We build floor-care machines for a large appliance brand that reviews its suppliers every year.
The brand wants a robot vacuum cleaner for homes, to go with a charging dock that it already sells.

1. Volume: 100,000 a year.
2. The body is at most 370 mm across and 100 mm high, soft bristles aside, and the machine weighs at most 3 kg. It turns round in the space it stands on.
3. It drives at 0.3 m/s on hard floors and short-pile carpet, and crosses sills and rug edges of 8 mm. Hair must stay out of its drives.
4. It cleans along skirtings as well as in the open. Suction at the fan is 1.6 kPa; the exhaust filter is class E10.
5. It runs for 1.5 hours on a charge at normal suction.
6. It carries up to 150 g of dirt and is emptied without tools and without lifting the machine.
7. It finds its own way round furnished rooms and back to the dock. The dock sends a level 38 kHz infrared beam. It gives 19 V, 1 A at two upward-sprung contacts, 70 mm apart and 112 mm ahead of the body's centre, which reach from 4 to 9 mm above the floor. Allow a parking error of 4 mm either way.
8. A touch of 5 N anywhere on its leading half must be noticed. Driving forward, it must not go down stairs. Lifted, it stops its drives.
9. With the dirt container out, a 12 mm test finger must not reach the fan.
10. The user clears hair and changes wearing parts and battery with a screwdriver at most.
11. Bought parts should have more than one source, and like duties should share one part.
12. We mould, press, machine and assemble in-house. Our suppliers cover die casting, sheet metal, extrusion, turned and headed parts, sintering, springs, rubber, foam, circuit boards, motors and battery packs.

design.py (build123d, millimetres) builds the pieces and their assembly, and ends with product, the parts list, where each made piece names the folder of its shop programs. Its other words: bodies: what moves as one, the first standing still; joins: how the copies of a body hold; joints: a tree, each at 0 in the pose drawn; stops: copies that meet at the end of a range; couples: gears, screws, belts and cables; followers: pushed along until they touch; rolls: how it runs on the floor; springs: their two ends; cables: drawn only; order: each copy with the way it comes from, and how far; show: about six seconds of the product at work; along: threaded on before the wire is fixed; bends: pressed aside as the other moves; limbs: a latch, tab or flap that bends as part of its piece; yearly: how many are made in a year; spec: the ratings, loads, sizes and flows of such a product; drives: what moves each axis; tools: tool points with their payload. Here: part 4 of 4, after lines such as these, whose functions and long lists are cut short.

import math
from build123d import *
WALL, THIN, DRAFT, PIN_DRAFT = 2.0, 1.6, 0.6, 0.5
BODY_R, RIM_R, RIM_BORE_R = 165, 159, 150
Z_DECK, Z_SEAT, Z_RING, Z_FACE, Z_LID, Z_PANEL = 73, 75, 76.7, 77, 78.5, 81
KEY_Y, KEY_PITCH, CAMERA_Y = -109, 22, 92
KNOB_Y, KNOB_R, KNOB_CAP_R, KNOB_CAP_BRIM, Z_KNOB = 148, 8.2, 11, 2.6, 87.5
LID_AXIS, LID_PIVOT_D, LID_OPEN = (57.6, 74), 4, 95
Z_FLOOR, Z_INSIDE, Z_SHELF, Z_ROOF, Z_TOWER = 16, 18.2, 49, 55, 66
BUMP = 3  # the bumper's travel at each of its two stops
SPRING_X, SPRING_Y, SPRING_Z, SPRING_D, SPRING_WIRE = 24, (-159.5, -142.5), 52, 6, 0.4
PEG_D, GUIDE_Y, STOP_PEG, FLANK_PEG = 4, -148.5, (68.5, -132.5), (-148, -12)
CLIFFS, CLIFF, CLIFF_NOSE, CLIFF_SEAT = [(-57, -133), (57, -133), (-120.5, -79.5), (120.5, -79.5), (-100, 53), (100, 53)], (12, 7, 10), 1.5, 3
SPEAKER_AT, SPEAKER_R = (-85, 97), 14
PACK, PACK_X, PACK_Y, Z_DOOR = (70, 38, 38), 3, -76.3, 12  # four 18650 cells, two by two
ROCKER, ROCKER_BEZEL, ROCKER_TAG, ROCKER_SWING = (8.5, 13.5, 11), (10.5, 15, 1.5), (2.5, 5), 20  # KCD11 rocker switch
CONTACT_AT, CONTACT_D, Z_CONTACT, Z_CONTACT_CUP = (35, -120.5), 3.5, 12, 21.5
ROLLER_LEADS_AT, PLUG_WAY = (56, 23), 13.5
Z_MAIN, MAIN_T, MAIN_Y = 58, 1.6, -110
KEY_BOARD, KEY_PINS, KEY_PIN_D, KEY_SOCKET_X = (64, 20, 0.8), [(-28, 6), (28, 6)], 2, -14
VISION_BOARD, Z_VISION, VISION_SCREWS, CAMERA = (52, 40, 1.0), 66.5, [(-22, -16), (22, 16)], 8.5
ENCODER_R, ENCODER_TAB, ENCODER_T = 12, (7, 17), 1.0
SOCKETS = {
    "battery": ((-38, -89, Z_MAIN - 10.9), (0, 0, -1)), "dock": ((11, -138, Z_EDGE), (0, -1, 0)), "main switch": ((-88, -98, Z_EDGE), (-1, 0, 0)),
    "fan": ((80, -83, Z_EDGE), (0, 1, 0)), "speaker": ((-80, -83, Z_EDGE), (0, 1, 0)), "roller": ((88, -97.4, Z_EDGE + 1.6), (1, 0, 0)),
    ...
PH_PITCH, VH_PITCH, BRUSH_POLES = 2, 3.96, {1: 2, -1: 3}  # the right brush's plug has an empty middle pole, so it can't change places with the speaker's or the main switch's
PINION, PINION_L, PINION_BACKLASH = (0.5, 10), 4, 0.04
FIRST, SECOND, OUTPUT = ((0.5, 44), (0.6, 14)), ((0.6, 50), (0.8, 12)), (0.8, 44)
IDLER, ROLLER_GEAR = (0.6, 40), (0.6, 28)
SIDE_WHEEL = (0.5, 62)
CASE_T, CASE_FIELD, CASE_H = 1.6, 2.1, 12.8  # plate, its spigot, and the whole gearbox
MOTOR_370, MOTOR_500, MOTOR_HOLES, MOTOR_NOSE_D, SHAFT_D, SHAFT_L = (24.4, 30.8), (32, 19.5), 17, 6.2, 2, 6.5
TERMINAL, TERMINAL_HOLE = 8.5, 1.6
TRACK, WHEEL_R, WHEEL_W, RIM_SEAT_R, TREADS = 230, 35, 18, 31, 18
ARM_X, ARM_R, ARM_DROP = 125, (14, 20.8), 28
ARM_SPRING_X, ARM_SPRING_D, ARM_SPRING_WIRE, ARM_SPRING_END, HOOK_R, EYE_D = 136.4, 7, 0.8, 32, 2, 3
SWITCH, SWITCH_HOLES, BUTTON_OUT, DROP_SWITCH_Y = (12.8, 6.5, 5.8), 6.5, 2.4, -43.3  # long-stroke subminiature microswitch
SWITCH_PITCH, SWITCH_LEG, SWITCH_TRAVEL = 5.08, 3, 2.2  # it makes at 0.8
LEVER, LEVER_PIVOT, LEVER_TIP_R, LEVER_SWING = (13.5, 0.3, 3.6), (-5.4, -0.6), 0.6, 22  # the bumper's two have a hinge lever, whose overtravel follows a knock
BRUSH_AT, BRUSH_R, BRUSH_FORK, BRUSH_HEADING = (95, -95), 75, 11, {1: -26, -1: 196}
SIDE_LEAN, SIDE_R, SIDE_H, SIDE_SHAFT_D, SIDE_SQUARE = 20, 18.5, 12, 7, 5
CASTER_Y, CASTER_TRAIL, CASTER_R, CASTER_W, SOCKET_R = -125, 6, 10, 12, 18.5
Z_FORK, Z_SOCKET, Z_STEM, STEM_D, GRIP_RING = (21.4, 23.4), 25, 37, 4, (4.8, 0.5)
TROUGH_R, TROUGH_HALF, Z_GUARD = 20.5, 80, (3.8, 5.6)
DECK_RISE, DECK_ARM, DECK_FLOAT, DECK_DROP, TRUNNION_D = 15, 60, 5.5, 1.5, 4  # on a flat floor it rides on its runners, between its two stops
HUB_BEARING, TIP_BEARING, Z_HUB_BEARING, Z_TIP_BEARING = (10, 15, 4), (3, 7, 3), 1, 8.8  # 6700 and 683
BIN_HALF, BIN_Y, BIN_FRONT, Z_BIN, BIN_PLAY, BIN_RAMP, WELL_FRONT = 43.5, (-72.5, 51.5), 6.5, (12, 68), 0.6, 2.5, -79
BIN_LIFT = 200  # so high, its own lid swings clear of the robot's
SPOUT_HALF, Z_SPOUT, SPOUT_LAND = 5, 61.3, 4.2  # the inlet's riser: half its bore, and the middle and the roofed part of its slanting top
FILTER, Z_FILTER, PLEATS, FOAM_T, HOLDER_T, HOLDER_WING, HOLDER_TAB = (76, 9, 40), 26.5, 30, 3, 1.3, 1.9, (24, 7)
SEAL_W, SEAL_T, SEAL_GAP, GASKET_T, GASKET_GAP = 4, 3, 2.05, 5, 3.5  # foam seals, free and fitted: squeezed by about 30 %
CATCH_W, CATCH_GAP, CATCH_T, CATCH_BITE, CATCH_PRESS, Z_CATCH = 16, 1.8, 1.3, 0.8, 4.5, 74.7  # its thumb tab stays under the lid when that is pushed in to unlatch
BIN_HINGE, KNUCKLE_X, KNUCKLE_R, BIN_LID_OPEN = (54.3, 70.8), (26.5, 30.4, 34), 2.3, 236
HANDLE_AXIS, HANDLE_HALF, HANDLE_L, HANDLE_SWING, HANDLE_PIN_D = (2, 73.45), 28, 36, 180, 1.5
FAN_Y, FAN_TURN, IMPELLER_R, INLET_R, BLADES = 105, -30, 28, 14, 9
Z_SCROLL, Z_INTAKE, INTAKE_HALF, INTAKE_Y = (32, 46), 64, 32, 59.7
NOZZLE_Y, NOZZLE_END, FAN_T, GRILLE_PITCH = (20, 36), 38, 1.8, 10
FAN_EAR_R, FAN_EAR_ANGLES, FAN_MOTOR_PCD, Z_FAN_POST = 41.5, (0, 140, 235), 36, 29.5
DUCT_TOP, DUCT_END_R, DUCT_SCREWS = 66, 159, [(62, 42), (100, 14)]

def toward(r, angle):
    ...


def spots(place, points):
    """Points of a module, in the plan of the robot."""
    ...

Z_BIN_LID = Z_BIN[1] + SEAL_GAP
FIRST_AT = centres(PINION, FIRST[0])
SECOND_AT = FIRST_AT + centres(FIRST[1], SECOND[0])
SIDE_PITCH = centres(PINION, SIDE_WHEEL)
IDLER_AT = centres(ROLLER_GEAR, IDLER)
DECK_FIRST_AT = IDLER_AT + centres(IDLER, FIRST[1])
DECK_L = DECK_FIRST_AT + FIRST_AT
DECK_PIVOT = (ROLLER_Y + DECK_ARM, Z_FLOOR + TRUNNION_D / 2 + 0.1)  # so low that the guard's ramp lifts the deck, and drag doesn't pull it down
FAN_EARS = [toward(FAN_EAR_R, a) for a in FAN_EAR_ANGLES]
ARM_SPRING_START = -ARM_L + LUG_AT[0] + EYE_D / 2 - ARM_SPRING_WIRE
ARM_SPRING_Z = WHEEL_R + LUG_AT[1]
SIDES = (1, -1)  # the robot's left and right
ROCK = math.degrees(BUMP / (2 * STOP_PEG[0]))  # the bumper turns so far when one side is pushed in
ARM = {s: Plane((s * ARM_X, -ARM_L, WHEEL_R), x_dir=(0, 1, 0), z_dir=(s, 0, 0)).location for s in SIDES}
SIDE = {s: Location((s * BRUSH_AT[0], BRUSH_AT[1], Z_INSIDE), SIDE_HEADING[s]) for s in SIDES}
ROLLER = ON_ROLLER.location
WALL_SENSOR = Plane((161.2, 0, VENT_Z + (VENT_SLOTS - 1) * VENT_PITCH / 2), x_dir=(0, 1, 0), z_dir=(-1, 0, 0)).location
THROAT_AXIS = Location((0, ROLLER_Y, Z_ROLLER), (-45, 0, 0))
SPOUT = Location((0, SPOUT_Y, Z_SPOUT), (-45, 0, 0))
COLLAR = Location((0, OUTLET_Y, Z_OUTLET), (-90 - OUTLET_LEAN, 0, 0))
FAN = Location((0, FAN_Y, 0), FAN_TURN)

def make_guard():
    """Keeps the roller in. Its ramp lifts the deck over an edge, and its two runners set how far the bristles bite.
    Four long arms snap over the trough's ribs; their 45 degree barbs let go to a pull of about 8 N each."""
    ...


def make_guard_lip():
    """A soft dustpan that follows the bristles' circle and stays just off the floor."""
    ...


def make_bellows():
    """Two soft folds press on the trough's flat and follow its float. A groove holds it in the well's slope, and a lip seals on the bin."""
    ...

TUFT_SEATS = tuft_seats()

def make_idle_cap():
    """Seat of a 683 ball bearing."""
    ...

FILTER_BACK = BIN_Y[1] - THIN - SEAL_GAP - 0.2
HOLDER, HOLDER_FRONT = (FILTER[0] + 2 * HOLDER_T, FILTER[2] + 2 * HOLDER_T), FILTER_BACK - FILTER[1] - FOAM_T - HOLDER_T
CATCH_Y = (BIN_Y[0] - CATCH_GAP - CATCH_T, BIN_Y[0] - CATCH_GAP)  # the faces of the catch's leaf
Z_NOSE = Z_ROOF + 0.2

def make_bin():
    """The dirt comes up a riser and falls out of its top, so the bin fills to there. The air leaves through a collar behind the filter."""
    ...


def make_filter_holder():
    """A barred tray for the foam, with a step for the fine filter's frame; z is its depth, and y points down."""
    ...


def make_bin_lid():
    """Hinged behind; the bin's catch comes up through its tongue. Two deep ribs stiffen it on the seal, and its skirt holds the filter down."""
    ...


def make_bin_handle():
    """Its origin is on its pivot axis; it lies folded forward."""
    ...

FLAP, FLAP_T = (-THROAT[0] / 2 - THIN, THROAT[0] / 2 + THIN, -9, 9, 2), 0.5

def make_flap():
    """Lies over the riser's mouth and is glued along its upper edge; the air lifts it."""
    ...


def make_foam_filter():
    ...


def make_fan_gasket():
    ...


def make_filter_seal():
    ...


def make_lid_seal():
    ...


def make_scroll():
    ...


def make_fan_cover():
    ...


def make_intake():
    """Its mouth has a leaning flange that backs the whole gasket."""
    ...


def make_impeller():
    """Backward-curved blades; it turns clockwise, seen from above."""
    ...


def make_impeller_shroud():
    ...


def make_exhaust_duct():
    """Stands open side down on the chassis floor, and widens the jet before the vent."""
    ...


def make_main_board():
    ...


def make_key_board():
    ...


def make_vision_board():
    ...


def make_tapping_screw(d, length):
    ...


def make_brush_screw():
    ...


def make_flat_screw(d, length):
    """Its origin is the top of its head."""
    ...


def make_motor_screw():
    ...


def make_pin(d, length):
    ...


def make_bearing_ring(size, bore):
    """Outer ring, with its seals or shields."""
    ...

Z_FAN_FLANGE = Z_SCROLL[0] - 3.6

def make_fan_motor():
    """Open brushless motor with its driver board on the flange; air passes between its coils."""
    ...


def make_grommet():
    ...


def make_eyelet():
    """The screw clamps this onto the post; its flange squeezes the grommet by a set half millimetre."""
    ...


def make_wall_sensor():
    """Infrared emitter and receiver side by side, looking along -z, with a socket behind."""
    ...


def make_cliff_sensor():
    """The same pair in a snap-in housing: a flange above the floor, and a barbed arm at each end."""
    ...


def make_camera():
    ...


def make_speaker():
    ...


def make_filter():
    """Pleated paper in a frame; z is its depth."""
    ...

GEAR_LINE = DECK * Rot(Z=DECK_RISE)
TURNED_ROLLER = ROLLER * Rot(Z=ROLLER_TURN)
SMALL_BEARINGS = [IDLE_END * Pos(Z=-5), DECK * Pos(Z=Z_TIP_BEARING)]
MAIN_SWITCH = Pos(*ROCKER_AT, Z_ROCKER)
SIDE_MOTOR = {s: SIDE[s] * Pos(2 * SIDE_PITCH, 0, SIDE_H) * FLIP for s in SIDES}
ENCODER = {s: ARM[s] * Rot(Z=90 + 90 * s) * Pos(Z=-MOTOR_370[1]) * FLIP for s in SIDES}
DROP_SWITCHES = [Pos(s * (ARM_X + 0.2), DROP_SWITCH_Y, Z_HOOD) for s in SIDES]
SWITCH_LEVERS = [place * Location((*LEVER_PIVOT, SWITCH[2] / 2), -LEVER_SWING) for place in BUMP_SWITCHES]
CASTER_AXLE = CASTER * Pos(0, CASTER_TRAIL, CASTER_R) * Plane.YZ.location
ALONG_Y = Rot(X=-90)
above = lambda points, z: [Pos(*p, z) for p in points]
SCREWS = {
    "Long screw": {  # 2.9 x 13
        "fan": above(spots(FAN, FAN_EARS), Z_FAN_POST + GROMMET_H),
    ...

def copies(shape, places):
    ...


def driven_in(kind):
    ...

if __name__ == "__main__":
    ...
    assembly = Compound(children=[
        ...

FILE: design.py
        *copies(make_bearing_ring(TIP_BEARING, 4.6), SMALL_BEARINGS),  # Bearing outer ring
        ROLLER * make_idle_cap(),  # Idle cap-1
        Location() * make_guard(),  # Guard-1
        Location() * make_guard_lip(),  # Guard lip-1
        THROAT_AXIS * make_bellows(),  # Bellows-1
        Location() * make_bin(),  # Bin-1
        Location() * make_bin_lid(),  # Bin lid-1
        Pos(0, *HANDLE_AXIS) * make_bin_handle(),  # Bin handle-1
        *copies(make_pin(HANDLE_PIN_D, 8), [Pos(s * HANDLE_HALF - 4, *HANDLE_AXIS) * Plane.YZ.location for s in SIDES]),  # Handle pin
        *copies(make_pin(HANDLE_PIN_D, 8), [Pos(s * (KNUCKLE_X[2] - 4) - 4, *BIN_HINGE) * Plane.YZ.location for s in SIDES]),  # Hinge pin
        SPOUT * make_flap(),  # Inlet flap-1
        Pos(0, FILTER_BACK - FILTER[1], Z_FILTER + FILTER[2] / 2) * ALONG_Y * make_filter(),  # Fine filter-1
        Pos(0, FILTER_BACK - FILTER[1] - FOAM_T, Z_FILTER + FILTER[2] / 2) * ALONG_Y * make_foam_filter(),  # Foam filter-1
        Pos(0, HOLDER_FRONT, Z_FILTER + FILTER[2] / 2) * ALONG_Y * make_filter_holder(),  # Filter holder-1
        Pos(0, FILTER_BACK, Z_FILTER + FILTER[2] / 2) * ALONG_Y * make_filter_seal(),  # Filter seal-1
        Pos(0, sum(BIN_Y) / 2, Z_BIN_LID - SEAL_T) * make_lid_seal(),  # Lid seal-1
        COLLAR * Pos(Z=GASKET_GAP - GASKET_T) * make_fan_gasket(),  # Fan gasket-1
        FAN * make_scroll(),  # Scroll-1
        FAN * make_fan_cover(),  # Fan cover-1
        FAN * make_intake(),  # Intake-1
        FAN * make_impeller(),  # Impeller-1
        FAN * make_impeller_shroud(),  # Impeller shroud-1
        FAN * make_fan_motor(),  # Fan motor-1
        FAN * Pos(Z=Z_FAN_FLANGE - 7.9) * make_pin(3, 21),  # Fan motor shaft-1
        *copies(make_grommet(), above(spots(FAN, FAN_EARS), Z_FAN_POST)),  # Grommet
        *copies(make_eyelet(), above(spots(FAN, FAN_EARS), Z_FAN_POST)),  # Eyelet
        FAN * make_exhaust_duct(),  # Exhaust duct-1
        Pos(0, MAIN_Y, Z_MAIN) * make_main_board(),  # Main board-1
        Pos(0, KEY_Y, Z_SEAT) * make_key_board(),  # Key board-1
        Pos(0, CAMERA_Y, Z_VISION) * make_vision_board(),  # Vision board-1
        Pos(0, CAMERA_Y, Z_VISION + VISION_BOARD[2]) * make_camera(),  # Camera-1
        *copies(make_cliff_sensor(), above(CLIFFS, Z_FLOOR - CLIFF_NOSE)),  # Cliff sensor
        WALL_SENSOR * make_wall_sensor(),  # Wall sensor-1
        Pos(*SPEAKER_AT, Z_INSIDE) * make_speaker(),  # Speaker-1
        *copies(make_tapping_screw(2.9, 13), driven_in("Long screw")),  # Long screw
        *copies(make_tapping_screw(2.9, 9.5), driven_in("Screw")),  # Screw
        *copies(make_tapping_screw(2.2, 9.5), driven_in("Small screw")),  # Small screw
        *copies(make_tapping_screw(2.2, 6.5), driven_in("Short screw")),  # Short screw
        *copies(make_brush_screw(), driven_in("Brush screw")),  # Brush screw
        *copies(make_flat_screw(2.9, 9.5), driven_in("Flat screw")),  # Flat screw
        *copies(make_motor_screw(), driven_in("Motor screw")),  # Motor screw
    ])


# The product


def screws(duty):
    """Names of the screws that do this duty."""
    for kind, duties in SCREWS.items():
        if duty in duties:
            first = sum(len(places) for places in list(duties.values())[:list(duties).index(duty)])
            return [f"{kind}-{first + k + 1}" for k in range(len(duties[duty]))]


def each(name, *numbers):
    return [f"{name}-{n}" for n in numbers]


def point(place, x=0, y=0, z=0):
    return [round(v, 3) for v in (place * Pos(x, y, z)).position]


def made(material, finish, *names, **words):
    return {name: {"folder": name.lower().replace(" ", "_"), "material": material, "finish": finish, **words} for name in names}


def steel(name, grams, **words):
    return {"bought": name, "material": "steel", "finish": "steel", "grams": grams, **words}


def tapping(d, start, end):
    return [{"male": True, "d": d, "pitch": -round(0.45 * d, 1), "from": [0, 0, -start], "to": [0, 0, -end]}]

def motor_unit(name, rating, grams):
    holes = [{"male": False, "d": 3, "pitch": 0.5, "from": [0, s * MOTOR_HOLES / 2, 0], "to": [0, s * MOTOR_HOLES / 2, -4]} for s in SIDES]
    return {name: {"bought": rating, "material": "steel", "finish": "zinc steel", "grams": grams, "threads": holes},
            f"{name} shaft": {"bought": rating, "material": "steel", "finish": "steel", "grams": 0.8}}


def hinge(name, on, at, axis, **words):
    return {"name": name, "type": "hinge", "on": on, "moves": name, "at": at, "axis": axis, **words}


def mesh(follows, drive, wheel, pinion, between):
    return {"follows": follows, "drive": drive, "ratio": -wheel[1] / pinion[1], "between": between}


def put(names, way=None, travel=20, **words):
    return {"put": [names] if isinstance(names, str) else names, **({"from": way, "travel": travel} if way else {}), **words}


def group(name, *steps):
    return {"group": name, "steps": list(steps)}


X, Y, UP = [1, 0, 0], [0, 1, 0], [0, 0, 1]
BACK_X, AHEAD, DOWN = [-1, 0, 0], [0, -1, 0], [0, 0, -1]
THROAT_WAY = [0, math.sqrt(0.5), math.sqrt(0.5)]
HANDS = [(1, 1, "left"), (-1, 2, "right")]  # side, number of its copies, name
ROLLER_TUFTS = each("Roller tuft", *range(1, len(TUFT_SEATS) + 1))
WHITE, BLACK, GREY, DARK = "#f2f2f2 plastic", "#262626 plastic", "#4a4d52 plastic", "#0c0c0e plastic"
POM, SWITCH_NAME = "acetal (POM)", "long-stroke subminiature microswitch 30 V 0.1 A, 0.7 N, makes at 0.8 of 2.2 mm"
LEVER_SWITCH_NAME = "long-stroke subminiature microswitch with hinge lever 30 V 0.1 A, 0.3 N, makes at 1.8 of 5 mm"
FAN_MOTOR_NAME = "open, through-ventilated brushless fan motor 14.4 V 25 W 17000 rpm, with knurled shaft, ball bearings, driver and speed output"
ROCKER_NAME, HUB_BEARING_NAME = "snap-in rocker switch KCD11, on-off, 3 A", "sealed ball bearing 6700-2RS, 10 x 15 x 4"

pieces = {
    **made("PC-ABS", WHITE, "Bumper", "Rear wall", "Top deck", "Faceplate", "Lid"),
    **made("ABS", BLACK, "Chassis", "Bumper strip", "Front skid", "Bottom cover", "Battery door", "Exhaust duct"),
    **made("ABS", BLACK, "Left wheel hood", "Right wheel hood", set=True),
    **made("PC", DARK, "Key frame", "Camera window", "Vent window", "Knob"),  # smoke-tinted: light and infrared pass; drawn opaque
    **made("ABS", "chrome", "Knob cap"),
    **made("ABS", GREY, "Left arm case", "Left arm cover", "Right arm case", "Right arm cover", "Wheel", "Guard", "Roller core", "Bin handle", "Bin lid", "Filter holder"),
    **made("ABS", "#d9dadc plastic", "Scroll", "Fan cover", "Intake"),
    **made("ABS", "clear", "Bin"),  # the clear grade is MABS
    **made("PA6-GF30", GREY, "Side cover", "Side case", "Trough", "Gear plate", "Gear cover", "Idle arm", "Impeller", "Impeller shroud"),
    **made(POM, "#efece2 plastic", "First gear", "Output gear", "Roller gear", "Side gear", "Drive end", "Idle end", "Idle cap"),
    **made(POM, BLACK, "Caster fork"),
    **made("PA6", "#e3dcc4 plastic", "Second gear", "Idler", "Side cluster", "Caster roller"),
    **made("TPE", "black rubber", "Tyre", "Brush hub", "Guard lip"),
    **made("rubber EPDM", "black rubber", "Inlet flap"),
    **made("silicone", "black rubber", "Bellows"),
    **made("silicone", "#c8452e rubber", "Roller blade"),
    **made("foam", "dark grey foam", "Foam filter", "Fan gasket", "Filter seal", "Lid seal", "Battery pad"),  # the filter is open-cell PU, the rest closed-cell EPDM with an adhesive back
    **made("brass C360", "brass", "Pinion"),
    **made("brass C260", "nickel", "Charging plate", set=True),
    **made("cold-heading steel C10C", "nickel", "Axle", "Caster stem"),
    **made("stainless steel 304", "stainless steel", "Bumper spring"),
    **made("spring steel", "zinc steel", "Arm spring"),
    **made("FR4", "green", "Main board", "Key board", "Vision board", "Encoder board"),
    **motor_unit("Wheel motor", "brushed DC motor 370, 12 V 3 W 4700 rpm, with knurled shaft and tail shaft", 56),
    **motor_unit("Roller motor", "brushed DC motor 370, 14.4 V 12 W 11000 rpm, with knurled shaft", 60),
    **motor_unit("Side motor", "brushed DC motor 500, 12 V 1.5 W 6100 rpm, with knurled shaft", 46),
    "Fan motor": {"bought": FAN_MOTOR_NAME, "material": "steel", "finish": "zinc steel", "grams": 59},
    "Fan motor shaft": {"bought": FAN_MOTOR_NAME, "material": "steel", "finish": "steel", "grams": 1.2},
    "Microswitch": {"bought": SWITCH_NAME, "material": "PBT", "finish": "black plastic", "grams": 0.6},
    "Switch button": {"bought": SWITCH_NAME, "material": "PBT", "finish": "red plastic", "grams": 0.1},
    "Lever switch": {"bought": LEVER_SWITCH_NAME, "material": "PBT", "finish": "black plastic", "grams": 0.7},
    "Switch lever": {"bought": LEVER_SWITCH_NAME, "material": "stainless steel", "finish": "stainless steel", "grams": 0.15},
    "Battery": {"bought": "lithium-ion pack 4S1P 18650, 14.4 V 2.6 Ah, 10 A, with protection board, thermistor and a three-pole VH plug", "finish": "#1f6fd0 plastic", "grams": 200},
    "Main switch": {"bought": ROCKER_NAME, "material": "PA6", "finish": "black plastic", "grams": 1.6},
    "Switch rocker": {"bought": ROCKER_NAME, "material": "PA6", "finish": "red plastic", "grams": 0.3},
    "Spring contact": {"bought": "press-in spring contact pin 3.5 x 13, 2 A, 1 N at 1.5 mm, with knurled barrel and solder cup", "material": "brass", "finish": "brass", "grams": 0.6},
    "Encoder magnet": {"bought": "plastic-bonded ferrite encoder magnet 14 x 2 x 2, six poles", "material": "ferrite", "finish": "dark grey", "grams": 1.1},
    "Cliff sensor": {"bought": "infrared reflective range sensor module 3.3 V, snap-in, with socket", "material": "PC", "finish": "black plastic", "grams": 1.5},
    "Wall sensor": {"bought": "infrared reflective range sensor module 3.3 V, with socket", "material": "PC", "finish": "black plastic", "grams": 1.5},
    "Dock receiver": {"bought": "infrared receiver 38 kHz 3.3 V, with lead", "material": "epoxy", "finish": "black plastic", "grams": 0.4},
    "Camera": {"bought": "camera module VGA 3.3 V, 130 degree lens", "material": "PC", "finish": "black plastic", "grams": 1.2},
    "Speaker": {"bought": "speaker 28 mm, 8 ohm 1 W", "material": "steel", "finish": "zinc steel", "grams": 7},
    "Touch latch": {"bought": "miniature magnetic push-push touch latch, 8 mm", "material": "PA6", "finish": "black plastic", "grams": 1},  # its plunger is drawn latched, in one with the case
    "Striker disc": {"bought": "steel striker disc 6 x 1.5", "material": "steel", "finish": "zinc steel", "grams": 0.3},
    "Fine filter": {"bought": "pleated filter cartridge E10, 76 x 40 x 9, 30 pleats", "material": "paper", "finish": "white", "grams": 11},
    "Grommet": {"bought": "rubber vibration grommet 4 x 8 x 7", "material": "rubber", "finish": "black rubber", "grams": 0.3},
    "Eyelet": {"bought": "flanged brass eyelet 3.1 x 4 x 6.8, for a grommet", "material": "brass", "finish": "brass", "grams": 0.4},
    "Axle bush": {"bought": "sintered bronze bush 6 x 9 x 8", "material": "bronze", "finish": "bronze", "grams": 1.9},
    "Tip bush": {"bought": "sintered bronze bush 4 x 7 x 4", "material": "bronze", "finish": "bronze", "grams": 0.7},
    "Bristle tuft": {"bought": "nylon bristle tuft 2 x 67", "material": "nylon", "finish": "#303030 plastic", "grams": 0.2, "flexible": True},  # bristles are drawn as solids here and on the roller
    "Roller tuft": {"bought": "stapled nylon bristle tuft 3 x 13", "material": "nylon", "finish": "#303030 plastic", "grams": 0.1, "flexible": True},
    "Hub bearing inner ring": {"bought": HUB_BEARING_NAME, "material": "steel", "finish": "steel", "grams": 0.7},
    "Hub bearing outer ring": {"bought": HUB_BEARING_NAME, "material": "steel", "finish": "steel", "grams": 1.2},
    "Bearing inner ring": {"bought": "BEARING 683"},
    "Bearing outer ring": {"bought": "BEARING 683"},
    "Caster clip": {"bought": "round-wire grip ring for a 4 mm stem, wire 0.5", "material": "spring steel", "finish": "steel", "grams": 0.02, "flexible": True},
    "Caster pin": steel("steel pin 3 x 18, knurled at one end", 1),
    "Roller rod": steel("steel rod 3 x 162, knurled for both hubs", 9),
    "Gear pin": steel("steel pin 2 x 12, knurled at one end", 0.3),
    "Deck pin": steel("steel pin 4 x 10, knurled at one end", 1),
    "Handle pin": steel("steel pin 1.5 x 8, knurled at one end", 0.1),
    "Hinge pin": steel("steel pin 1.5 x 8, knurled at one end", 0.1),
    "Brush screw": steel("washer-head thread-forming screw 2.2 x 8", 0.4, threads=tapping(2.2, 0, 8)),
    "Flat screw": steel("countersunk thread-forming screw 2.9 x 9.5", 0.4, threads=tapping(2.9, 1.3, 9.5)),
    "Long screw": {"bought": "TAPPING 2.9x13"},
    "Screw": {"bought": "TAPPING 2.9x9.5"},
    "Small screw": {"bought": "TAPPING 2.2x9.5"},
    "Short screw": {"bought": "TAPPING 2.2x6.5"},
    "Motor screw": {"bought": "ISO7045 M3x5"},  # with a locking patch on the thread
}

bodies = {
    "frame": ["Chassis-1"],
    "bumper": ["Bumper-1", "Bumper strip-1", *screws("strip")],
    "lid": ["Lid-1", "Striker disc-1"],
    "bin": ["Bin-1", "Inlet flap-1", "Filter holder-1", "Fine filter-1", "Foam filter-1", "Filter seal-1", *each("Hinge pin", 1, 2)],
    "bin lid": ["Bin lid-1", "Lid seal-1", *each("Handle pin", 1, 2)],
    "main switch": ["Switch rocker-1"],
    "bin handle": ["Bin handle-1"],
    "caster": ["Caster fork-1", "Caster stem-1", "Caster clip-1", "Caster pin-1"],
    "caster roller": ["Caster roller-1"],
    "deck": ["Trough-1", "Gear plate-1", "Gear cover-1", "Idle arm-1", "Roller motor-1", "Guard-1", "Guard lip-1", "Idle cap-1", "Hub bearing outer ring-1", *each("Bearing outer ring", 1, 2),
             *each("Deck pin", 1, 2), *each("Gear pin", 7, 8), *screws("gear cover"), *screws("gear plate"), *screws("idle arm"), *screws("roller motor")],
    "roller": ["Roller core-1", "Drive end-1", "Idle end-1", "Roller rod-1", "Roller gear-1", "Hub bearing inner ring-1", *each("Bearing inner ring", 1, 2), *ROLLER_TUFTS, *each("Roller blade", 1, 2)],
    "roller idler": ["Idler-1"],
    "roller first gear": ["First gear-3"],
    "roller rotor": ["Roller motor shaft-1", "Pinion-3"],
    "fan": ["Fan motor shaft-1", "Impeller-1", "Impeller shroud-1"],
}

# "glue" is adhesive tape under the covers, the key board, the speaker and the foams; "weld" is ultrasonic; the charging plates' "stake" is two folded tabs
joins = [
    ["Faceplate-1", "Top deck-1", "glue"], ["Key frame-1", "Top deck-1", "glue"], ["Camera window-1", "Top deck-1", "glue"], ["Key board-1", "Top deck-1", "glue"],
    ["Vent window-1", "Rear wall-1", "glue"], ["Wall sensor-1", "Vent window-1", "glue"], ["Touch latch-1", "Top deck-1", "snap"], ["Striker disc-1", "Lid-1", "glue"],
    ["Camera-1", "Vision board-1", "solder"], ["Speaker-1", "Chassis-1", "glue"], *[[sensor, "Chassis-1", "snap"] for sensor in each("Cliff sensor", 1, 2, 3, 4, 5, 6)],
    ["Caster stem-1", "Caster fork-1", "press"], ["Caster pin-1", "Caster fork-1", "press"],
    ["Deck pin-1", "Gear cover-1", "press"], ["Deck pin-2", "Idle arm-1", "press"], ["Gear pin-7", "Gear plate-1", "press"], ["Gear pin-8", "Gear plate-1", "press"],
    ["Pinion-3", "Roller motor shaft-1", "press"], ["Drive end-1", "Roller core-1", "press"], ["Idle end-1", "Roller core-1", "press"], ["Roller rod-1", "Idle end-1", "press"], ["Roller rod-1", "Drive end-1", "press"],
    ["Bearing inner ring-1", "Roller rod-1", "press"], ["Bearing outer ring-1", "Idle cap-1", "press"], *[[tuft, "Roller core-1", "press"] for tuft in ROLLER_TUFTS],
    ["Bearing inner ring-2", "Roller gear-1", "press"], ["Bearing outer ring-2", "Gear cover-1", "press"], ["Hub bearing inner ring-1", "Roller gear-1", "press"], ["Hub bearing outer ring-1", "Gear plate-1", "press"],
    ["Guard-1", "Trough-1", "snap"], ["Guard lip-1", "Guard-1", "overmould"], ["Battery pad-1", "Battery door-1", "glue"],
    ["Main switch-1", "Chassis-1", "snap"], ["Inlet flap-1", "Bin-1", "glue"], ["Lid seal-1", "Bin lid-1", "glue"], ["Filter seal-1", "Fine filter-1", "glue"],
    ["Impeller-1", "Fan motor shaft-1", "press"], ["Impeller shroud-1", "Impeller-1", "weld"], ["Fan cover-1", "Scroll-1", "weld"], ["Intake-1", "Fan cover-1", "weld"], ["Fan gasket-1", "Intake-1", "glue"],
]

joints = [
    {"name": "bumper", "type": "turn-slide", "on": "frame", "moves": "bumper", "at": [0, GUIDE_Y, Z_INSIDE], "axis": Y, "about": UP,
     "range": {"slide": [0, BUMP], "turn": [-ROCK, ROCK]}, "after": {"bumper.slide": BUMP / 2}},
    hinge("lid", "frame", [0, *LID_AXIS], BACK_X, range=[0, LID_OPEN], holds_by="hand"),  # shut, the latch's magnet holds it; open, it leans past centre on its stop
    {"name": "bin", "type": "slide", "on": "frame", "moves": "bin", "at": [0, 30, Z_BIN[0]], "axis": UP, "range": [0, BIN_LIFT], "after": {"lid": LID_OPEN}, "comes_out": True, "lifts_off": True, "holds_by": "hand"},
    hinge("bin lid", "bin", [0, *BIN_HINGE], BACK_X, range=[0, BIN_LID_OPEN], after={"lid": LID_OPEN, "bin": BIN_LIFT, "bin catch": CATCH_PRESS}, holds_by="hand"),
    hinge("main switch", "frame", point(MAIN_SWITCH), X, range=[0, ROCKER_SWING], holds_by=["Switch rocker-1", "Main switch-1"]),
    hinge("bin handle", "bin lid", [0, *HANDLE_AXIS], BACK_X, range=[0, HANDLE_SWING], after={"lid": LID_OPEN}),
    hinge("caster", "frame", [0, CASTER_Y, Z_SOCKET], UP),
    hinge("caster roller", "caster", point(CASTER_AXLE), X),
    hinge("deck", "frame", [0, *DECK_PIVOT], BACK_X, range=[-DECK_DROP, DECK_FLOAT], holds_by="load", lifted=True),  # its weight lays the runners on the floor
    hinge("roller", "deck", point(ROLLER), X),
    hinge("roller idler", "deck", point(GEAR_LINE, IDLER_AT, 0, CASE_H / 2), X),
    hinge("roller first gear", "deck", point(GEAR_LINE, DECK_FIRST_AT, 0, CASE_H / 2), X),
    hinge("roller rotor", "deck", point(GEAR_LINE, DECK_L), X),
    hinge("fan", "frame", [0, FAN_Y, Z_SCROLL[0]], DOWN),
]

stops = [
    *[{"joint": "bumper.slide", "at": at, "between": ["Bumper strip-1", "Chassis-1"]} for at in (0, BUMP)],
    {"joint": "bin lid", "at": BIN_LID_OPEN, "between": ["Bin lid-1", "Bin-1"]},
    {"joint": "lid", "at": 0, "between": ["Striker disc-1", "Touch latch-1"]}, {"joint": "lid", "at": LID_OPEN, "between": ["Lid-1", "Chassis-1"]},
    {"joint": "bin", "at": 0, "between": ["Bin-1", "Chassis-1"]}, {"joint": "bin handle", "at": 0, "between": ["Bin handle-1", "Bin lid-1"]},
    {"joint": "deck", "at": -DECK_DROP, "between": ["Trough-1", "Bottom cover-1"]}, {"joint": "deck", "at": DECK_FLOAT, "between": ["Trough-1", "Chassis-1"]},
]

couples = [
    mesh("roller idler", "roller", ROLLER_GEAR, IDLER, ["Idler-1", "Roller gear-1"]),
    mesh("roller first gear", "roller idler", IDLER, FIRST[1], ["First gear-3", "Idler-1"]),
    mesh("roller rotor", "roller first gear", FIRST[0], PINION, ["Pinion-3", "First gear-3"]),
]

drives = [
    {"joint": "roller", "by": ["Roller motor-1", "Roller motor shaft-1"], "rated": 0.06, "peak": 0.25, "speed": 7500},
    {"joint": "fan", "by": ["Fan motor-1", "Fan motor shaft-1"], "rated": 0.01, "peak": 0.03, "speed": 102000},
]

springs, followers, modules, brushing = [], [], [], []

for s, n, hand in HANDS:
    out, inward, Hand = [s, 0, 0], [-s, 0, 0], hand.title()
    arm, wheel, brush = f"{hand} arm", f"{hand} wheel", f"{hand} brush"
    case, cover, hood = f"{Hand} arm case-1", f"{Hand} arm cover-1", f"{Hand} wheel hood-1"
    pins, tufts = each("Gear pin", 2 * n - 1, 2 * n), each("Bristle tuft", *range(6 * n - 5, 6 * n + 1))
    motor, shaft, side_motor, side_shaft, side_pinion = f"Wheel motor-{n}", f"Wheel motor shaft-{n}", f"Side motor-{n}", f"Side motor shaft-{n}", f"Pinion-{n + 3}"
    bodies |= {
        arm: [case, cover, motor, f"Encoder board-{n}", f"Axle bush-{n}", f"Tip bush-{n}", *pins, *screws(arm), *screws(f"{hand} motor")],
        wheel: [f"Axle-{n}", f"Wheel-{n}", f"Tyre-{n}", f"Output gear-{n}"],
        f"{hand} second gear": [f"Second gear-{n}"],
        f"{hand} first gear": [f"First gear-{n}"],
        f"{hand} rotor": [shaft, f"Pinion-{n}", f"Encoder magnet-{n}"],
        brush: [f"Side gear-{n}", f"Gear pin-{n + 8}", f"Brush hub-{n}", *tufts, *screws(brush)],
        f"{hand} cluster": [f"Side cluster-{n}"],
        f"{hand} brush rotor": [side_shaft, side_pinion],
        f"{hand} drop switch": [f"Switch button-{n}"],
        f"{hand} bump switch": [f"Switch lever-{n}"],
    }
    joins += [
        *[[pin, case, "press"] for pin in pins], [f"Axle bush-{n}", case, "press"], [f"Tip bush-{n}", cover, "press"], [f"Encoder board-{n}", motor, "solder"],
        [f"Pinion-{n}", shaft, "press"], [f"Encoder magnet-{n}", shaft, "press"], [f"Axle-{n}", f"Wheel-{n}", "press"], [f"Axle-{n}", f"Output gear-{n}", "press"], [f"Tyre-{n}", f"Wheel-{n}", "overmould"],
        [hood, f"Microswitch-{n}", "stake"], [f"Lever switch-{n}", "Main board-1", "solder"],
        [f"Gear pin-{n + 4}", f"Side cover-{n}", "press"], [f"Gear pin-{n + 8}", f"Side gear-{n}", "press"], [side_pinion, side_shaft, "press"], *[[f"Brush hub-{n}", tuft, "overmould"] for tuft in tufts],
        [f"Knob cap-{n}", f"Knob-{n}", "glue"], [f"Dock receiver-{n}", "Top deck-1", "glue"], [f"Charging plate-{n}", "Front skid-1", "stake"], [f"Spring contact-{n}", "Chassis-1", "press"],
        [f"Handle pin-{n}", "Bin lid-1", "press"], [f"Hinge pin-{n}", "Bin-1", "press"],
    ]
    joints += [
        hinge(arm, "frame", point(ARM[s]), BACK_X, range=[0, ARM_DROP], lifted=True),
        hinge(wheel, arm, [s * TRACK / 2, 0, WHEEL_R], X),
        hinge(f"{hand} second gear", arm, point(ARM[s], SECOND_AT, 0, CASE_H / 2), X),
        hinge(f"{hand} first gear", arm, point(ARM[s], FIRST_AT, 0, CASE_H / 2), X),
        hinge(f"{hand} rotor", arm, point(ARM[s]), X),
        hinge(brush, "frame", point(SIDE[s]), [0, 0, -s]),
        hinge(f"{hand} cluster", "frame", point(SIDE[s], SIDE_PITCH, 0, SIDE_H / 2), [0, 0, -s]),
        hinge(f"{hand} brush rotor", "frame", point(SIDE_MOTOR[s]), [0, 0, -s]),
        {"name": f"{hand} drop switch", "type": "slide", "on": "frame", "moves": f"{hand} drop switch", "at": point(DROP_SWITCHES[n - 1], z=SWITCH[2] / 2), "axis": Y, "range": [0, SWITCH_TRAVEL]},
        hinge(f"{hand} bump switch", "frame", point(SWITCH_LEVERS[n - 1]), UP, range=[0, LEVER_SWING]),
    ]
    stops += [{"joint": arm, "at": 0, "between": [case, hood]}, {"joint": arm, "at": ARM_DROP, "between": [case, hood]}]
    followers += [{"joint": f"{hand} drop switch", "between": [f"Switch button-{n}", case], "toward": -1}, {"joint": f"{hand} bump switch", "between": [f"Switch lever-{n}", "Bumper-1"], "toward": -1}]
    couples += [
        mesh(f"{hand} second gear", wheel, OUTPUT, SECOND[1], [f"Second gear-{n}", f"Output gear-{n}"]),
        mesh(f"{hand} first gear", f"{hand} second gear", SECOND[0], FIRST[1], [f"First gear-{n}", f"Second gear-{n}"]),
        mesh(f"{hand} rotor", f"{hand} first gear", FIRST[0], PINION, [f"Pinion-{n}", f"First gear-{n}"]),
        mesh(f"{hand} cluster", brush, SIDE_WHEEL, PINION, [f"Side cluster-{n}", f"Side gear-{n}"]),
        mesh(f"{hand} brush rotor", f"{hand} cluster", SIDE_WHEEL, PINION, [side_pinion, f"Side cluster-{n}"]),
    ]
    drives += [
        {"joint": wheel, "by": [motor, shaft], "rated": 0.2, "peak": 0.8, "speed": 490},
        {"joint": brush, "by": [side_motor, side_shaft], "rated": 0.04, "peak": 0.2, "speed": 950},
    ]
    # a side brush's tips pass under the guard, and flick past the bristles at the roller's end
    ends = [tuft for tuft, seat in zip(ROLLER_TUFTS, TUFT_SEATS) if s * seat.position.Z > BRUSH_AT[0] - 0.7 * BRUSH_R]
    brushing += [[tuft, end] for tuft in tufts for end in ends]
    springs += [
        {"copy": f"Arm spring-{n}", "from": [arm, [s * ARM_SPRING_X, ARM_SPRING_START, ARM_SPRING_Z]], "to": ["frame", [s * ARM_SPRING_X, ARM_SPRING_END, ARM_SPRING_Z]]},
        {"copy": f"Bumper spring-{n}", "from": ["bumper", [s * SPRING_X, SPRING_Y[0], SPRING_Z]], "to": ["frame", [s * SPRING_X, SPRING_Y[1], SPRING_Z]]},
    ]
    modules += [
        group(f"{hand} wheel", put(f"Wheel-{n}"), put(f"Tyre-{n}", in_place="poured"), put(f"Axle-{n}", inward, 35)),
        group(f"{hand} arm cover", put(cover), put(f"Tip bush-{n}", inward, 14)),
        group(arm, put(case), put([f"Axle bush-{n}", *pins], out, 16), put([motor, shaft], inward, 40), put(screws(f"{hand} motor"), out, 10), put(f"Pinion-{n}", out, 10),
              put(f"Encoder board-{n}", inward, 10), put(f"Encoder magnet-{n}", inward, 8), put([f"First gear-{n}", f"Output gear-{n}"], out, 15), put(f"Second gear-{n}", out, 15),
              put(f"@{hand} arm cover", out, 15), put(screws(arm), inward, 12), put(f"@{hand} wheel", inward, 45)),
        group(f"{hand} side drive", put(f"Side case-{n}"), put([side_motor, side_shaft], UP, 10), put(screws(f"{hand} side motor"), DOWN, 15), put(side_pinion, DOWN, 12)),
        group(f"{hand} side gearbox", put(f"Side cover-{n}"), put([f"Gear pin-{n + 4}", f"Side gear-{n}"], UP, 20), put([f"Gear pin-{n + 8}", f"Side cluster-{n}"], UP, 15), put(f"@{hand} side drive", UP, 15)),
        group(brush, put(tufts), put(f"Brush hub-{n}", in_place="poured")),
    ]

# Before each gearbox is shut, its gears' teeth and pins get a silicone grease with PTFE, which ABS bears; so do the caster's stem and thrust face
order = [
    *modules,
    group("caster", put("Caster fork-1"), put("Caster stem-1", DOWN, 35), put("Caster roller-1", DOWN, 20), put("Caster pin-1", X, 20), put("Caster clip-1", UP, 5)),
    group("gear cover", put("Gear cover-1"), put("Deck pin-1", X, 10), put(["Bearing inner ring-2", "Bearing outer ring-2"], BACK_X, 10)),
    group("deck drive", put("Gear plate-1"), put(["Hub bearing inner ring-1", "Hub bearing outer ring-1"], X, 8), put(each("Gear pin", 7, 8), X, 16),
          put(["Roller motor-1", "Roller motor shaft-1"], BACK_X, 12), put(screws("roller motor"), X, 10), put("Pinion-3", X, 10),
          put(["First gear-3", "Roller gear-1"], X, 15), put("Idler-1", X, 15), put("@gear cover", X, 15), put(screws("gear cover"), BACK_X, 12)),
    group("deck", put("Trough-1"), put("@deck drive", X, 15), put(screws("gear plate"), X, 10), put("Idle arm-1", BACK_X, 10), put([*screws("idle arm"), "Deck pin-2"], BACK_X, 10)),
    group("roller", put("Roller core-1"), *[put(tuft, point(Location((0, 0, 0), (TURNED_ROLLER * seat).orientation), z=1), 6) for tuft, seat in zip(ROLLER_TUFTS, TUFT_SEATS)],
          put(each("Roller blade", 1, 2), X, 150), put("Drive end-1", X, 12), put("Idle end-1", BACK_X, 12), put("Roller rod-1", BACK_X, 165),
          put(["Bearing inner ring-1", "Bearing outer ring-1"], BACK_X, 6), put("Idle cap-1", BACK_X, 8)),
    group("guard", put("Guard-1"), put("Guard lip-1", in_place="poured")),
    group("impeller", put("Impeller-1"), put("Impeller shroud-1", UP, 5)),
    group("fan", put("Scroll-1"), put(["Fan motor-1", "Fan motor shaft-1"], DOWN, 15), put(screws("fan motor"), DOWN, 10), put("@impeller", UP, 15), put("Fan cover-1", UP, 5), put("Intake-1", UP, 5), put("Fan gasket-1", AHEAD, 8),
          *[put(f"Grommet-{k + 1}", [*toward(1, angle + FAN_TURN), 0], 12) for k, angle in enumerate(FAN_EAR_ANGLES)], put(each("Eyelet", 1, 2, 3), UP, 10)),
    group("main board", put("Main board-1"), *[put([f"Lever switch-{n}", f"Switch lever-{n}"], UP, 5) for n in (1, 2)]),
    group("filter", put("Filter holder-1"), put("Foam filter-1", Y, 12), put("Fine filter-1", Y, 10), put("Filter seal-1", Y, 5)),
    group("door", put("Battery door-1"), put("Battery pad-1", UP, 8)),
    group("bin lid", put("Bin lid-1"), put("Lid seal-1", DOWN, 15), put("Bin handle-1", UP, 8), put("Handle pin-1", X, 10), put("Handle pin-2", BACK_X, 10)),
    group("bin", put("Bin-1"), put("Inlet flap-1", UP, 20), put("@filter", UP, 45), put("@bin lid", UP, 16), put("Hinge pin-1", X, 10), put("Hinge pin-2", BACK_X, 10)),
    group("vision board", put("Vision board-1"), put("Camera-1", UP, 5)),
    group("lid", put("Lid-1"), put("Striker disc-1", DOWN, 5)),
    group("top", put("Top deck-1"), put(["Touch latch-1", "Key board-1", *each("Dock receiver", 1, 2)], UP, 15), put("@vision board", DOWN, 15), put(screws("vision board"), DOWN, 10),
          put("@lid", UP, 10), put("Key frame-1", UP, 8), put("Camera window-1", UP, 8), put("Faceplate-1", UP, 10), put(each("Knob", 1, 2), UP, 10), put(screws("knobs"), DOWN, 10), put(each("Knob cap", 1, 2), UP, 5),
          put("Rear wall-1", UP, 60), put("Vent window-1", BACK_X, 15), put("Wall sensor-1", BACK_X, 8)),
    group("bumper", put("Bumper-1"), put(each("Bumper spring", 1, 2), Y, 8)),
    group("skid", put("Front skid-1"), put(each("Charging plate", 1, 2), DOWN, 8)),
    put("Chassis-1"),
    put([*each("Cliff sensor", 1, 2, 3, 4, 5, 6), *each("Spring contact", 1, 2), "Speaker-1"], UP, 70),
    put(["Main switch-1", "Switch rocker-1"], DOWN, 25), put("@caster", DOWN, 30),
    put("@left side gearbox", UP, 70), put("@right side gearbox", UP, 70), put(screws("side gearboxes"), DOWN, 15),
    put("@left arm", UP, 75), put("@right arm", UP, 75),
    put(["Left wheel hood-1", "Right wheel hood-1"], UP, 45), put(screws("hoods"), UP, 45),
    *[put([f"Microswitch-{n}", f"Switch button-{n}"], UP, 20) for n in (1, 2)], put(each("Arm spring", 1, 2), UP, 20),
    put("@fan", UP, 60), put(screws("fan"), UP, 50), put("Exhaust duct-1", UP, 60), put(screws("duct"), UP, 55),
    put("@main board", UP, 20), put(screws("main board"), UP, 25),
    put("@deck", DOWN, 50), put("Bottom cover-1", DOWN, 20), put(screws("bottom cover"), DOWN, 15),
    put("Bellows-1", path=[[12 * v for v in THROAT_WAY], [0, 0, 45]]), put("@bin", UP, 65),
    put("@top", UP, 45), put(screws("rim") + screws("top deck"), DOWN, 65),
    put("@bumper", AHEAD, 200), put("Bumper strip-1", DOWN, 30), put(screws("strip"), DOWN, 35),
    put("@skid", DOWN, 20), put(screws("skid"), DOWN, 25),
    put("Battery-1", DOWN, 50), put("@door", DOWN, 10), put(screws("door"), DOWN, 15),
    put("@roller", path=[[-4.2, 0, 0], [0, 0, -45]]), put("@guard", DOWN, 20),
    put("@left brush", DOWN, 15), put("@right brush", DOWN, 15), put(screws("left brush") + screws("right brush"), DOWN, 15),
]

# Supply rails
#   PACK   14.4 V from the pack, which has its own protection, through a 10 A fuse to the load switch that the main switch turns on
#   VBAT   behind the load switch, 8.2 A with every drive stalled: bridges, brush switches, fan, 5 V converter; switched off, nothing draws on the pack
#   DOCK   19 V 1 A from the two charging plates, through their spring contacts to the charger: 0.6 A up to 16.8 V, then constant voltage;
#          the controller enables it only while the pack's thermistor reads 0 to 45 C
#   5 V    2 A step-down converter, fed by VBAT or the dock: speaker amplifier, vision board, 3.3 V regulator
#   3.3 V  0.8 A regulator: controller, gyro, encoders, range sensors, dock receivers, key board
# Loads and inputs, each on the socket of its name
#   wheel motors and their Hall encoders: a bridge each, limited to 0.92 A for the 1 A plug, six-core harness; its shunt shows a stall, and shorting the bridge is the brake
#   roller motor: a bridge limited to 3.3 A, on a 10 A plug, two leads; its shunt shows a jam
#   side motors: 0.5 A stalled; a low-side switch each, with a freewheel diode and a shunt that shows a jam, two leads; the right motor is wired the other way round, so both brushes sweep inward
#   the 12 V motors are held to their voltage by pulse width
#   fan: 1.7 A, its own driver, four cores (VBAT, ground, speed demand, speed)
#   main switch: two leads, which carry only the load switch's gate current
#   drop switches, range sensors, front receiver, keys: controller inputs; the bumper switches are soldered to the main board
#   camera and rear receiver: on the vision board, which talks to the controller by a serial line
# The main switch cuts every drive; the power key or a dropped wheel makes the controller switch them off. This class has no emergency stop.


def cable(d, finish, start, through, socket, pin=(0, 0, 0)):
    """From a part's terminal, by points on the frame, into a socket of the main board, at a pin so far from its middle. A grey sensor or key lead is several cores drawn as one"""
    at, way = SOCKETS[socket]
    return {"d": d, "finish": finish, "through": [start, *[["frame", list(p)] for p in through], ["frame", [v + w for v, w in zip(at, pin)], [-v for v in way]]]}


def harness(d, finishes, start, through, socket, steps):
    """Leads side by side. steps: from one lead to the next at the part, on the way and at the socket."""
    leads = []
    for k, finish in enumerate(finishes):
        lead = cable(d, finish, list(start), through, socket)
        for stop, step in zip(lead["through"], [steps[0], *[steps[1]] * len(through), steps[2]]):
            stop[1] = [v + (k - (len(finishes) - 1) / 2) * w for v, w in zip(stop[1], step)]
        leads.append(lead)
    return leads


def mirrored(s, *points):
    return [[s * x, y, z] for x, y, z in points]


RED_LEAD, BLACK_LEAD, GREY_LEAD, SIGNAL_LEAD = "red rubber", "black rubber", "grey rubber", "yellow rubber"
TWO_LEADS = (RED_LEAD, BLACK_LEAD)
FOUR_LEADS, SIX_LEADS = (*TWO_LEADS, SIGNAL_LEAD, GREY_LEAD), (*TWO_LEADS, *TWO_LEADS, SIGNAL_LEAD, GREY_LEAD)
Z_VISION_SOCKET = Z_VISION + VISION_BOARD[2] + 1.6
cables = [
    *harness(1.8, (RED_LEAD, SIGNAL_LEAD, BLACK_LEAD), ["frame", [PACK_X - PACK[0] / 2, PACK_Y - 2, 44], [-1, 0, -1]], [(-38, -78.5, 32), (-38, -79.5, 23), (-38, -84.5, 18.5), (-38, -89, 24), (-38, -89, 35)],
             "battery", [(0, 2, 0), (2, 0, 0), (0, -VH_PITCH, 0)]),
    *harness(1, TWO_LEADS, ["frame", point(MAIN_SWITCH, z=ROCKER[2] + ROCKER_TAG[1]), UP], [(-66, -73, 44), (-84, -78, 50), (-97, -85, 56), (-98, -95, 61.5)], "main switch",
             [(0, 2 * ROCKER_TAG[0], 0), (0, 0.8, 0.9), (0, -2, 0)]),
    *harness(1.1, FOUR_LEADS[::-1], ["frame", point(FAN, 26, 0, Z_FAN_FLANGE - 2), [*toward(1, FAN_TURN), 0]],
             [(29, 82, 27), (38, 72, 30), (58, 64, 42), (68, 53, 57), (74, 34, 59), (81, -20, 58), (83.5, -64, 59)], "fan", [(1, 1.7, 0), (1.2, 0.6, 0), (2, 0, 0)]),
    *harness(1, TWO_LEADS, ["frame", [*SPEAKER_AT, Z_INSIDE + 5.5], UP], [(-83, 86, 44), (-80, 55, 58), (-82, -20, 58), (-83.5, -64, 60)], "speaker", [(8, 0, 0), (1.2, 0, 0), (2, 0, 0)]),
    *harness(0.8, FOUR_LEADS, ["frame", [0.9 - VISION_BOARD[0] / 2, CAMERA_Y, Z_VISION_SOCKET], BACK_X],
             [(-44, 86, 66), (-54, 62, 61), (-54, -40, 60), (-55, -72, 66), (-59, -91, 68.8)], "vision", [(0, -1.25, 0), (0.9, -0.4, 0), (1.25, 0, 0)]),
    cable(1.4, GREY_LEAD, ["frame", point(WALL_SENSOR, z=CLIFF[2]), BACK_X], [(145, -5, 57), (145, -20, 65), (140, -48, 69), (118, -70, 68), (90, -84, 68.8), (66, -94, 68.8)], "wall sensor"),
    cable(1.2, GREY_LEAD, ["frame", [KEY_SOCKET_X, KEY_Y, Z_SEAT - 3.8], DOWN], [(-12, -113, 67.5), (0, -120, 66), (18, -119, 66), (25, -110, 66), (16, -101, 67), (0, -98, 68), (-10, -98, 68)], "keys"),
    cable(1.4, GREY_LEAD, ["frame", [0, -KNOB_Y, Z_RING - 3.6], DOWN], [(2, -145.5, 69.5), (9, -137, 68), (8, -127, 67), (-3, -125, 67), (-12, -131, 67), (-12, -141, 65), (-6, -146, 62.5)], "receiver"),
    {"d": 1.4, "finish": GREY_LEAD, "through": [["frame", [0, KNOB_Y, Z_RING - 3.6], DOWN], ["frame", [0, 141, 68.5]], ["frame", [0, CAMERA_Y + VISION_BOARD[1] / 2 - 0.9, Z_VISION_SOCKET], AHEAD]]},
]
for s, finish in ((1, RED_LEAD), (-1, BLACK_LEAD)):
    terminal = point(GEAR_LINE, DECK_L + s * TERMINAL, 0.7, -MOTOR_370[1] - 1.1)
    x, y = ROLLER_LEADS_AT
    cables.append(cable(1.4, finish, ["deck", terminal, UP], [(48.6, y + 4.5 * s, 45), (x, y + 1.4 * s, 54), (x + 7, y - 5, 59.4 + 0.7 * s), (90 + s, -20, 59), (97.5 + 0.8 * s, -55, 57), (99 + s, -86, 61)], "roller", (0, -s * VH_PITCH / 2, 0)))
    cables.append(cable(1.4, finish, ["frame", [s * CONTACT_AT[0], CONTACT_AT[1], Z_CONTACT_CUP], UP], [(s * 25, -122, 34), (5 + s * 9, -135, 44), (10.5 + s * 1.5, -146, 51), (11 + s, -148.5, 58)], "dock", (s * PH_PITCH / 2, 0, 0)))
for s, n, hand in HANDS:
    cables += [
        *harness(0.9, SIX_LEADS, [f"{hand} arm", point(ENCODER[s], 0, ENCODER_TAB[1] - 0.9, ENCODER_T + 2), UP],
                 mirrored(s, (87, -54, 63), (77, -53, 65.5), (66, -57, 63.5), (63, -68, 62.2)), f"{hand} wheel", [(0, 1.25, 0), (-0.9 * s, 0.9, 0), (-2 * s, 0, 0)]),
        *harness(0.8, TWO_LEADS, ["frame", point(DROP_SWITCHES[n - 1], -SWITCH_PITCH / 2, SWITCH[1] + SWITCH_LEG, SWITCH[2] / 2), [-s, 0.5, 1]],
                 mirrored(s, (115, -36, 66), (106, -45, 66), (98, -62, 66), (96, -86, 68), (91, -103, 68.6), (80, -105, 68.6)), f"{hand} drop switch", [(SWITCH_PITCH, 0, 0), (1, 0, 0), (1.25, 0, 0)]),
        cable(1.4, GREY_LEAD, ["frame", [s * CLIFFS[3][0], CLIFFS[3][1], Z_FLOOR - CLIFF_NOSE + CLIFF[2]], UP], mirrored(s, (119, -83, 45), (109, -95, 64), (95, -109, 68.5), (81, -112, 68.8)), f"{hand} side cliff"),
        cable(1.4, GREY_LEAD, ["frame", [s * CLIFFS[1][0], CLIFFS[1][1], Z_FLOOR - CLIFF_NOSE + CLIFF[2]], UP], mirrored(s, (61, -131, 37), (70, -128, 50), (71, -126, 61), (66, -124, 68), (59, -123, 68.8)), f"{hand} front cliff"),
        cable(1.4, GREY_LEAD, ["frame", [s * CLIFFS[5][0], CLIFFS[5][1], Z_FLOOR - CLIFF_NOSE + CLIFF[2]], UP],
              mirrored(s, (99, 52, 58), (91, 38, 63), (89, -10, 65), (89, -54, 67.5), (85, -72, 66.8), (79, -88, 66.2), (68, -104, 68.4)), f"{hand} rear cliff"),
        *[cable(1.2, finish, ["frame", point(SIDE_MOTOR[s], t * TERMINAL, 0.7, -MOTOR_500[1] - 1.5), [0.6 * s, -0.8, 0]], mirrored(s, (78, -116 - t, 52), (94, -115 - t, 54), (99 + t, -110, 59)), f"{hand} brush",
                (0, t * (BRUSH_POLES[s] - 1) * PH_PITCH / 2, 0)) for t, finish in ((s, BLACK_LEAD), (-s, RED_LEAD))],
    ]

product = {
    "name": "Robot vacuum cleaner",
    "yearly": 100000,
    "pieces": pieces,
    "bodies": bodies,
    "joins": joins,
    "joints": joints,
    "stops": stops,
    "couples": couples,
    "followers": followers,
    "springs": springs,
    "drives": drives,
    "cables": cables,
    "order": order,
    "bends": [["Bellows-1", "Trough-1"], *brushing],
    "limbs": [
        {"name": "flap", "of": "Inlet flap-1", "box": [[-30, -SPOUT_LAND, -1], [30, 12, 2]], "at": point(SPOUT, 0, -SPOUT_LAND, FLAP_T), "axis": X, "range": [0, 60]},
        {"name": "bin catch", "of": "Bin-1", "box": [[-CATCH_W, WELL_FRONT, Z_NOSE + THIN + 0.6], [CATCH_W, CATCH_Y[1] + 0.3, Z_CATCH + 1]], "at": [0, sum(CATCH_Y) / 2, Z_NOSE + THIN], "axis": BACK_X, "range": [0, CATCH_PRESS]},
    ],
    "rolls": {"along": AHEAD, "wheels": [["left wheel", "Tyre-1"], ["right wheel", "Tyre-2"], ["caster roller", "Caster roller-1"]]},
    "tools": [{"on": "Bin-1", "at": [0, 30, 35], "payload_kg": 0.15}],
    "show": [
        {"move": {"roll": 300, "left brush": 1080, "right brush": 1080, "roller": 2880, "fan": 7200}, "seconds": 2.5, "steady": True},
        {"move": {"bumper.slide": BUMP / 2, "bumper.turn": ROCK, "deck": 4}, "seconds": 0.3},
        {"move": {"roll": 180, "caster": 180, "bumper.slide": 0, "bumper.turn": 0, "deck": 0, "left brush": 1440, "right brush": 1440, "roller": 3960, "fan": 10080}, "seconds": 1},
        {"move": {"lid": LID_OPEN}, "seconds": 0.9},
        {"move": {"bin handle": 90}, "seconds": 0.4},
        {"move": {"bin": BIN_LIFT / 2}, "seconds": 0.8},
        {"move": {"bin catch": CATCH_PRESS, "bin handle": 0}, "seconds": 0.3},
        {"move": {"bin lid": 60}, "seconds": 0.6},
    ],
    "spec": {"size": [2 * BODY_R, 2 * BODY_R, Z_KNOB], "grams": 2500, "volts": 14.4, "watts": 24, "run_hours": 1.5,  # the mass is an estimate for this class; 24 W is at normal suction, 40 W at full
             "flows": [  # dirt needs a clear bore as far as the bin; beyond it only air passes, through the filters and the impeller
                 {"of": "air", "bar": 0.016, "in": point(THROAT_AXIS, z=TROUGH_R), "out": [0, 20, Z_ROOF], "open": {"flap": 60}, "bore": 8},
                 {"of": "air", "bar": 0.016, "in": [0, 20, Z_ROOF], "out": point(FAN, DUCT_END_R, sum(NOZZLE_Y) / 2, Z_ROOF)}]},
}
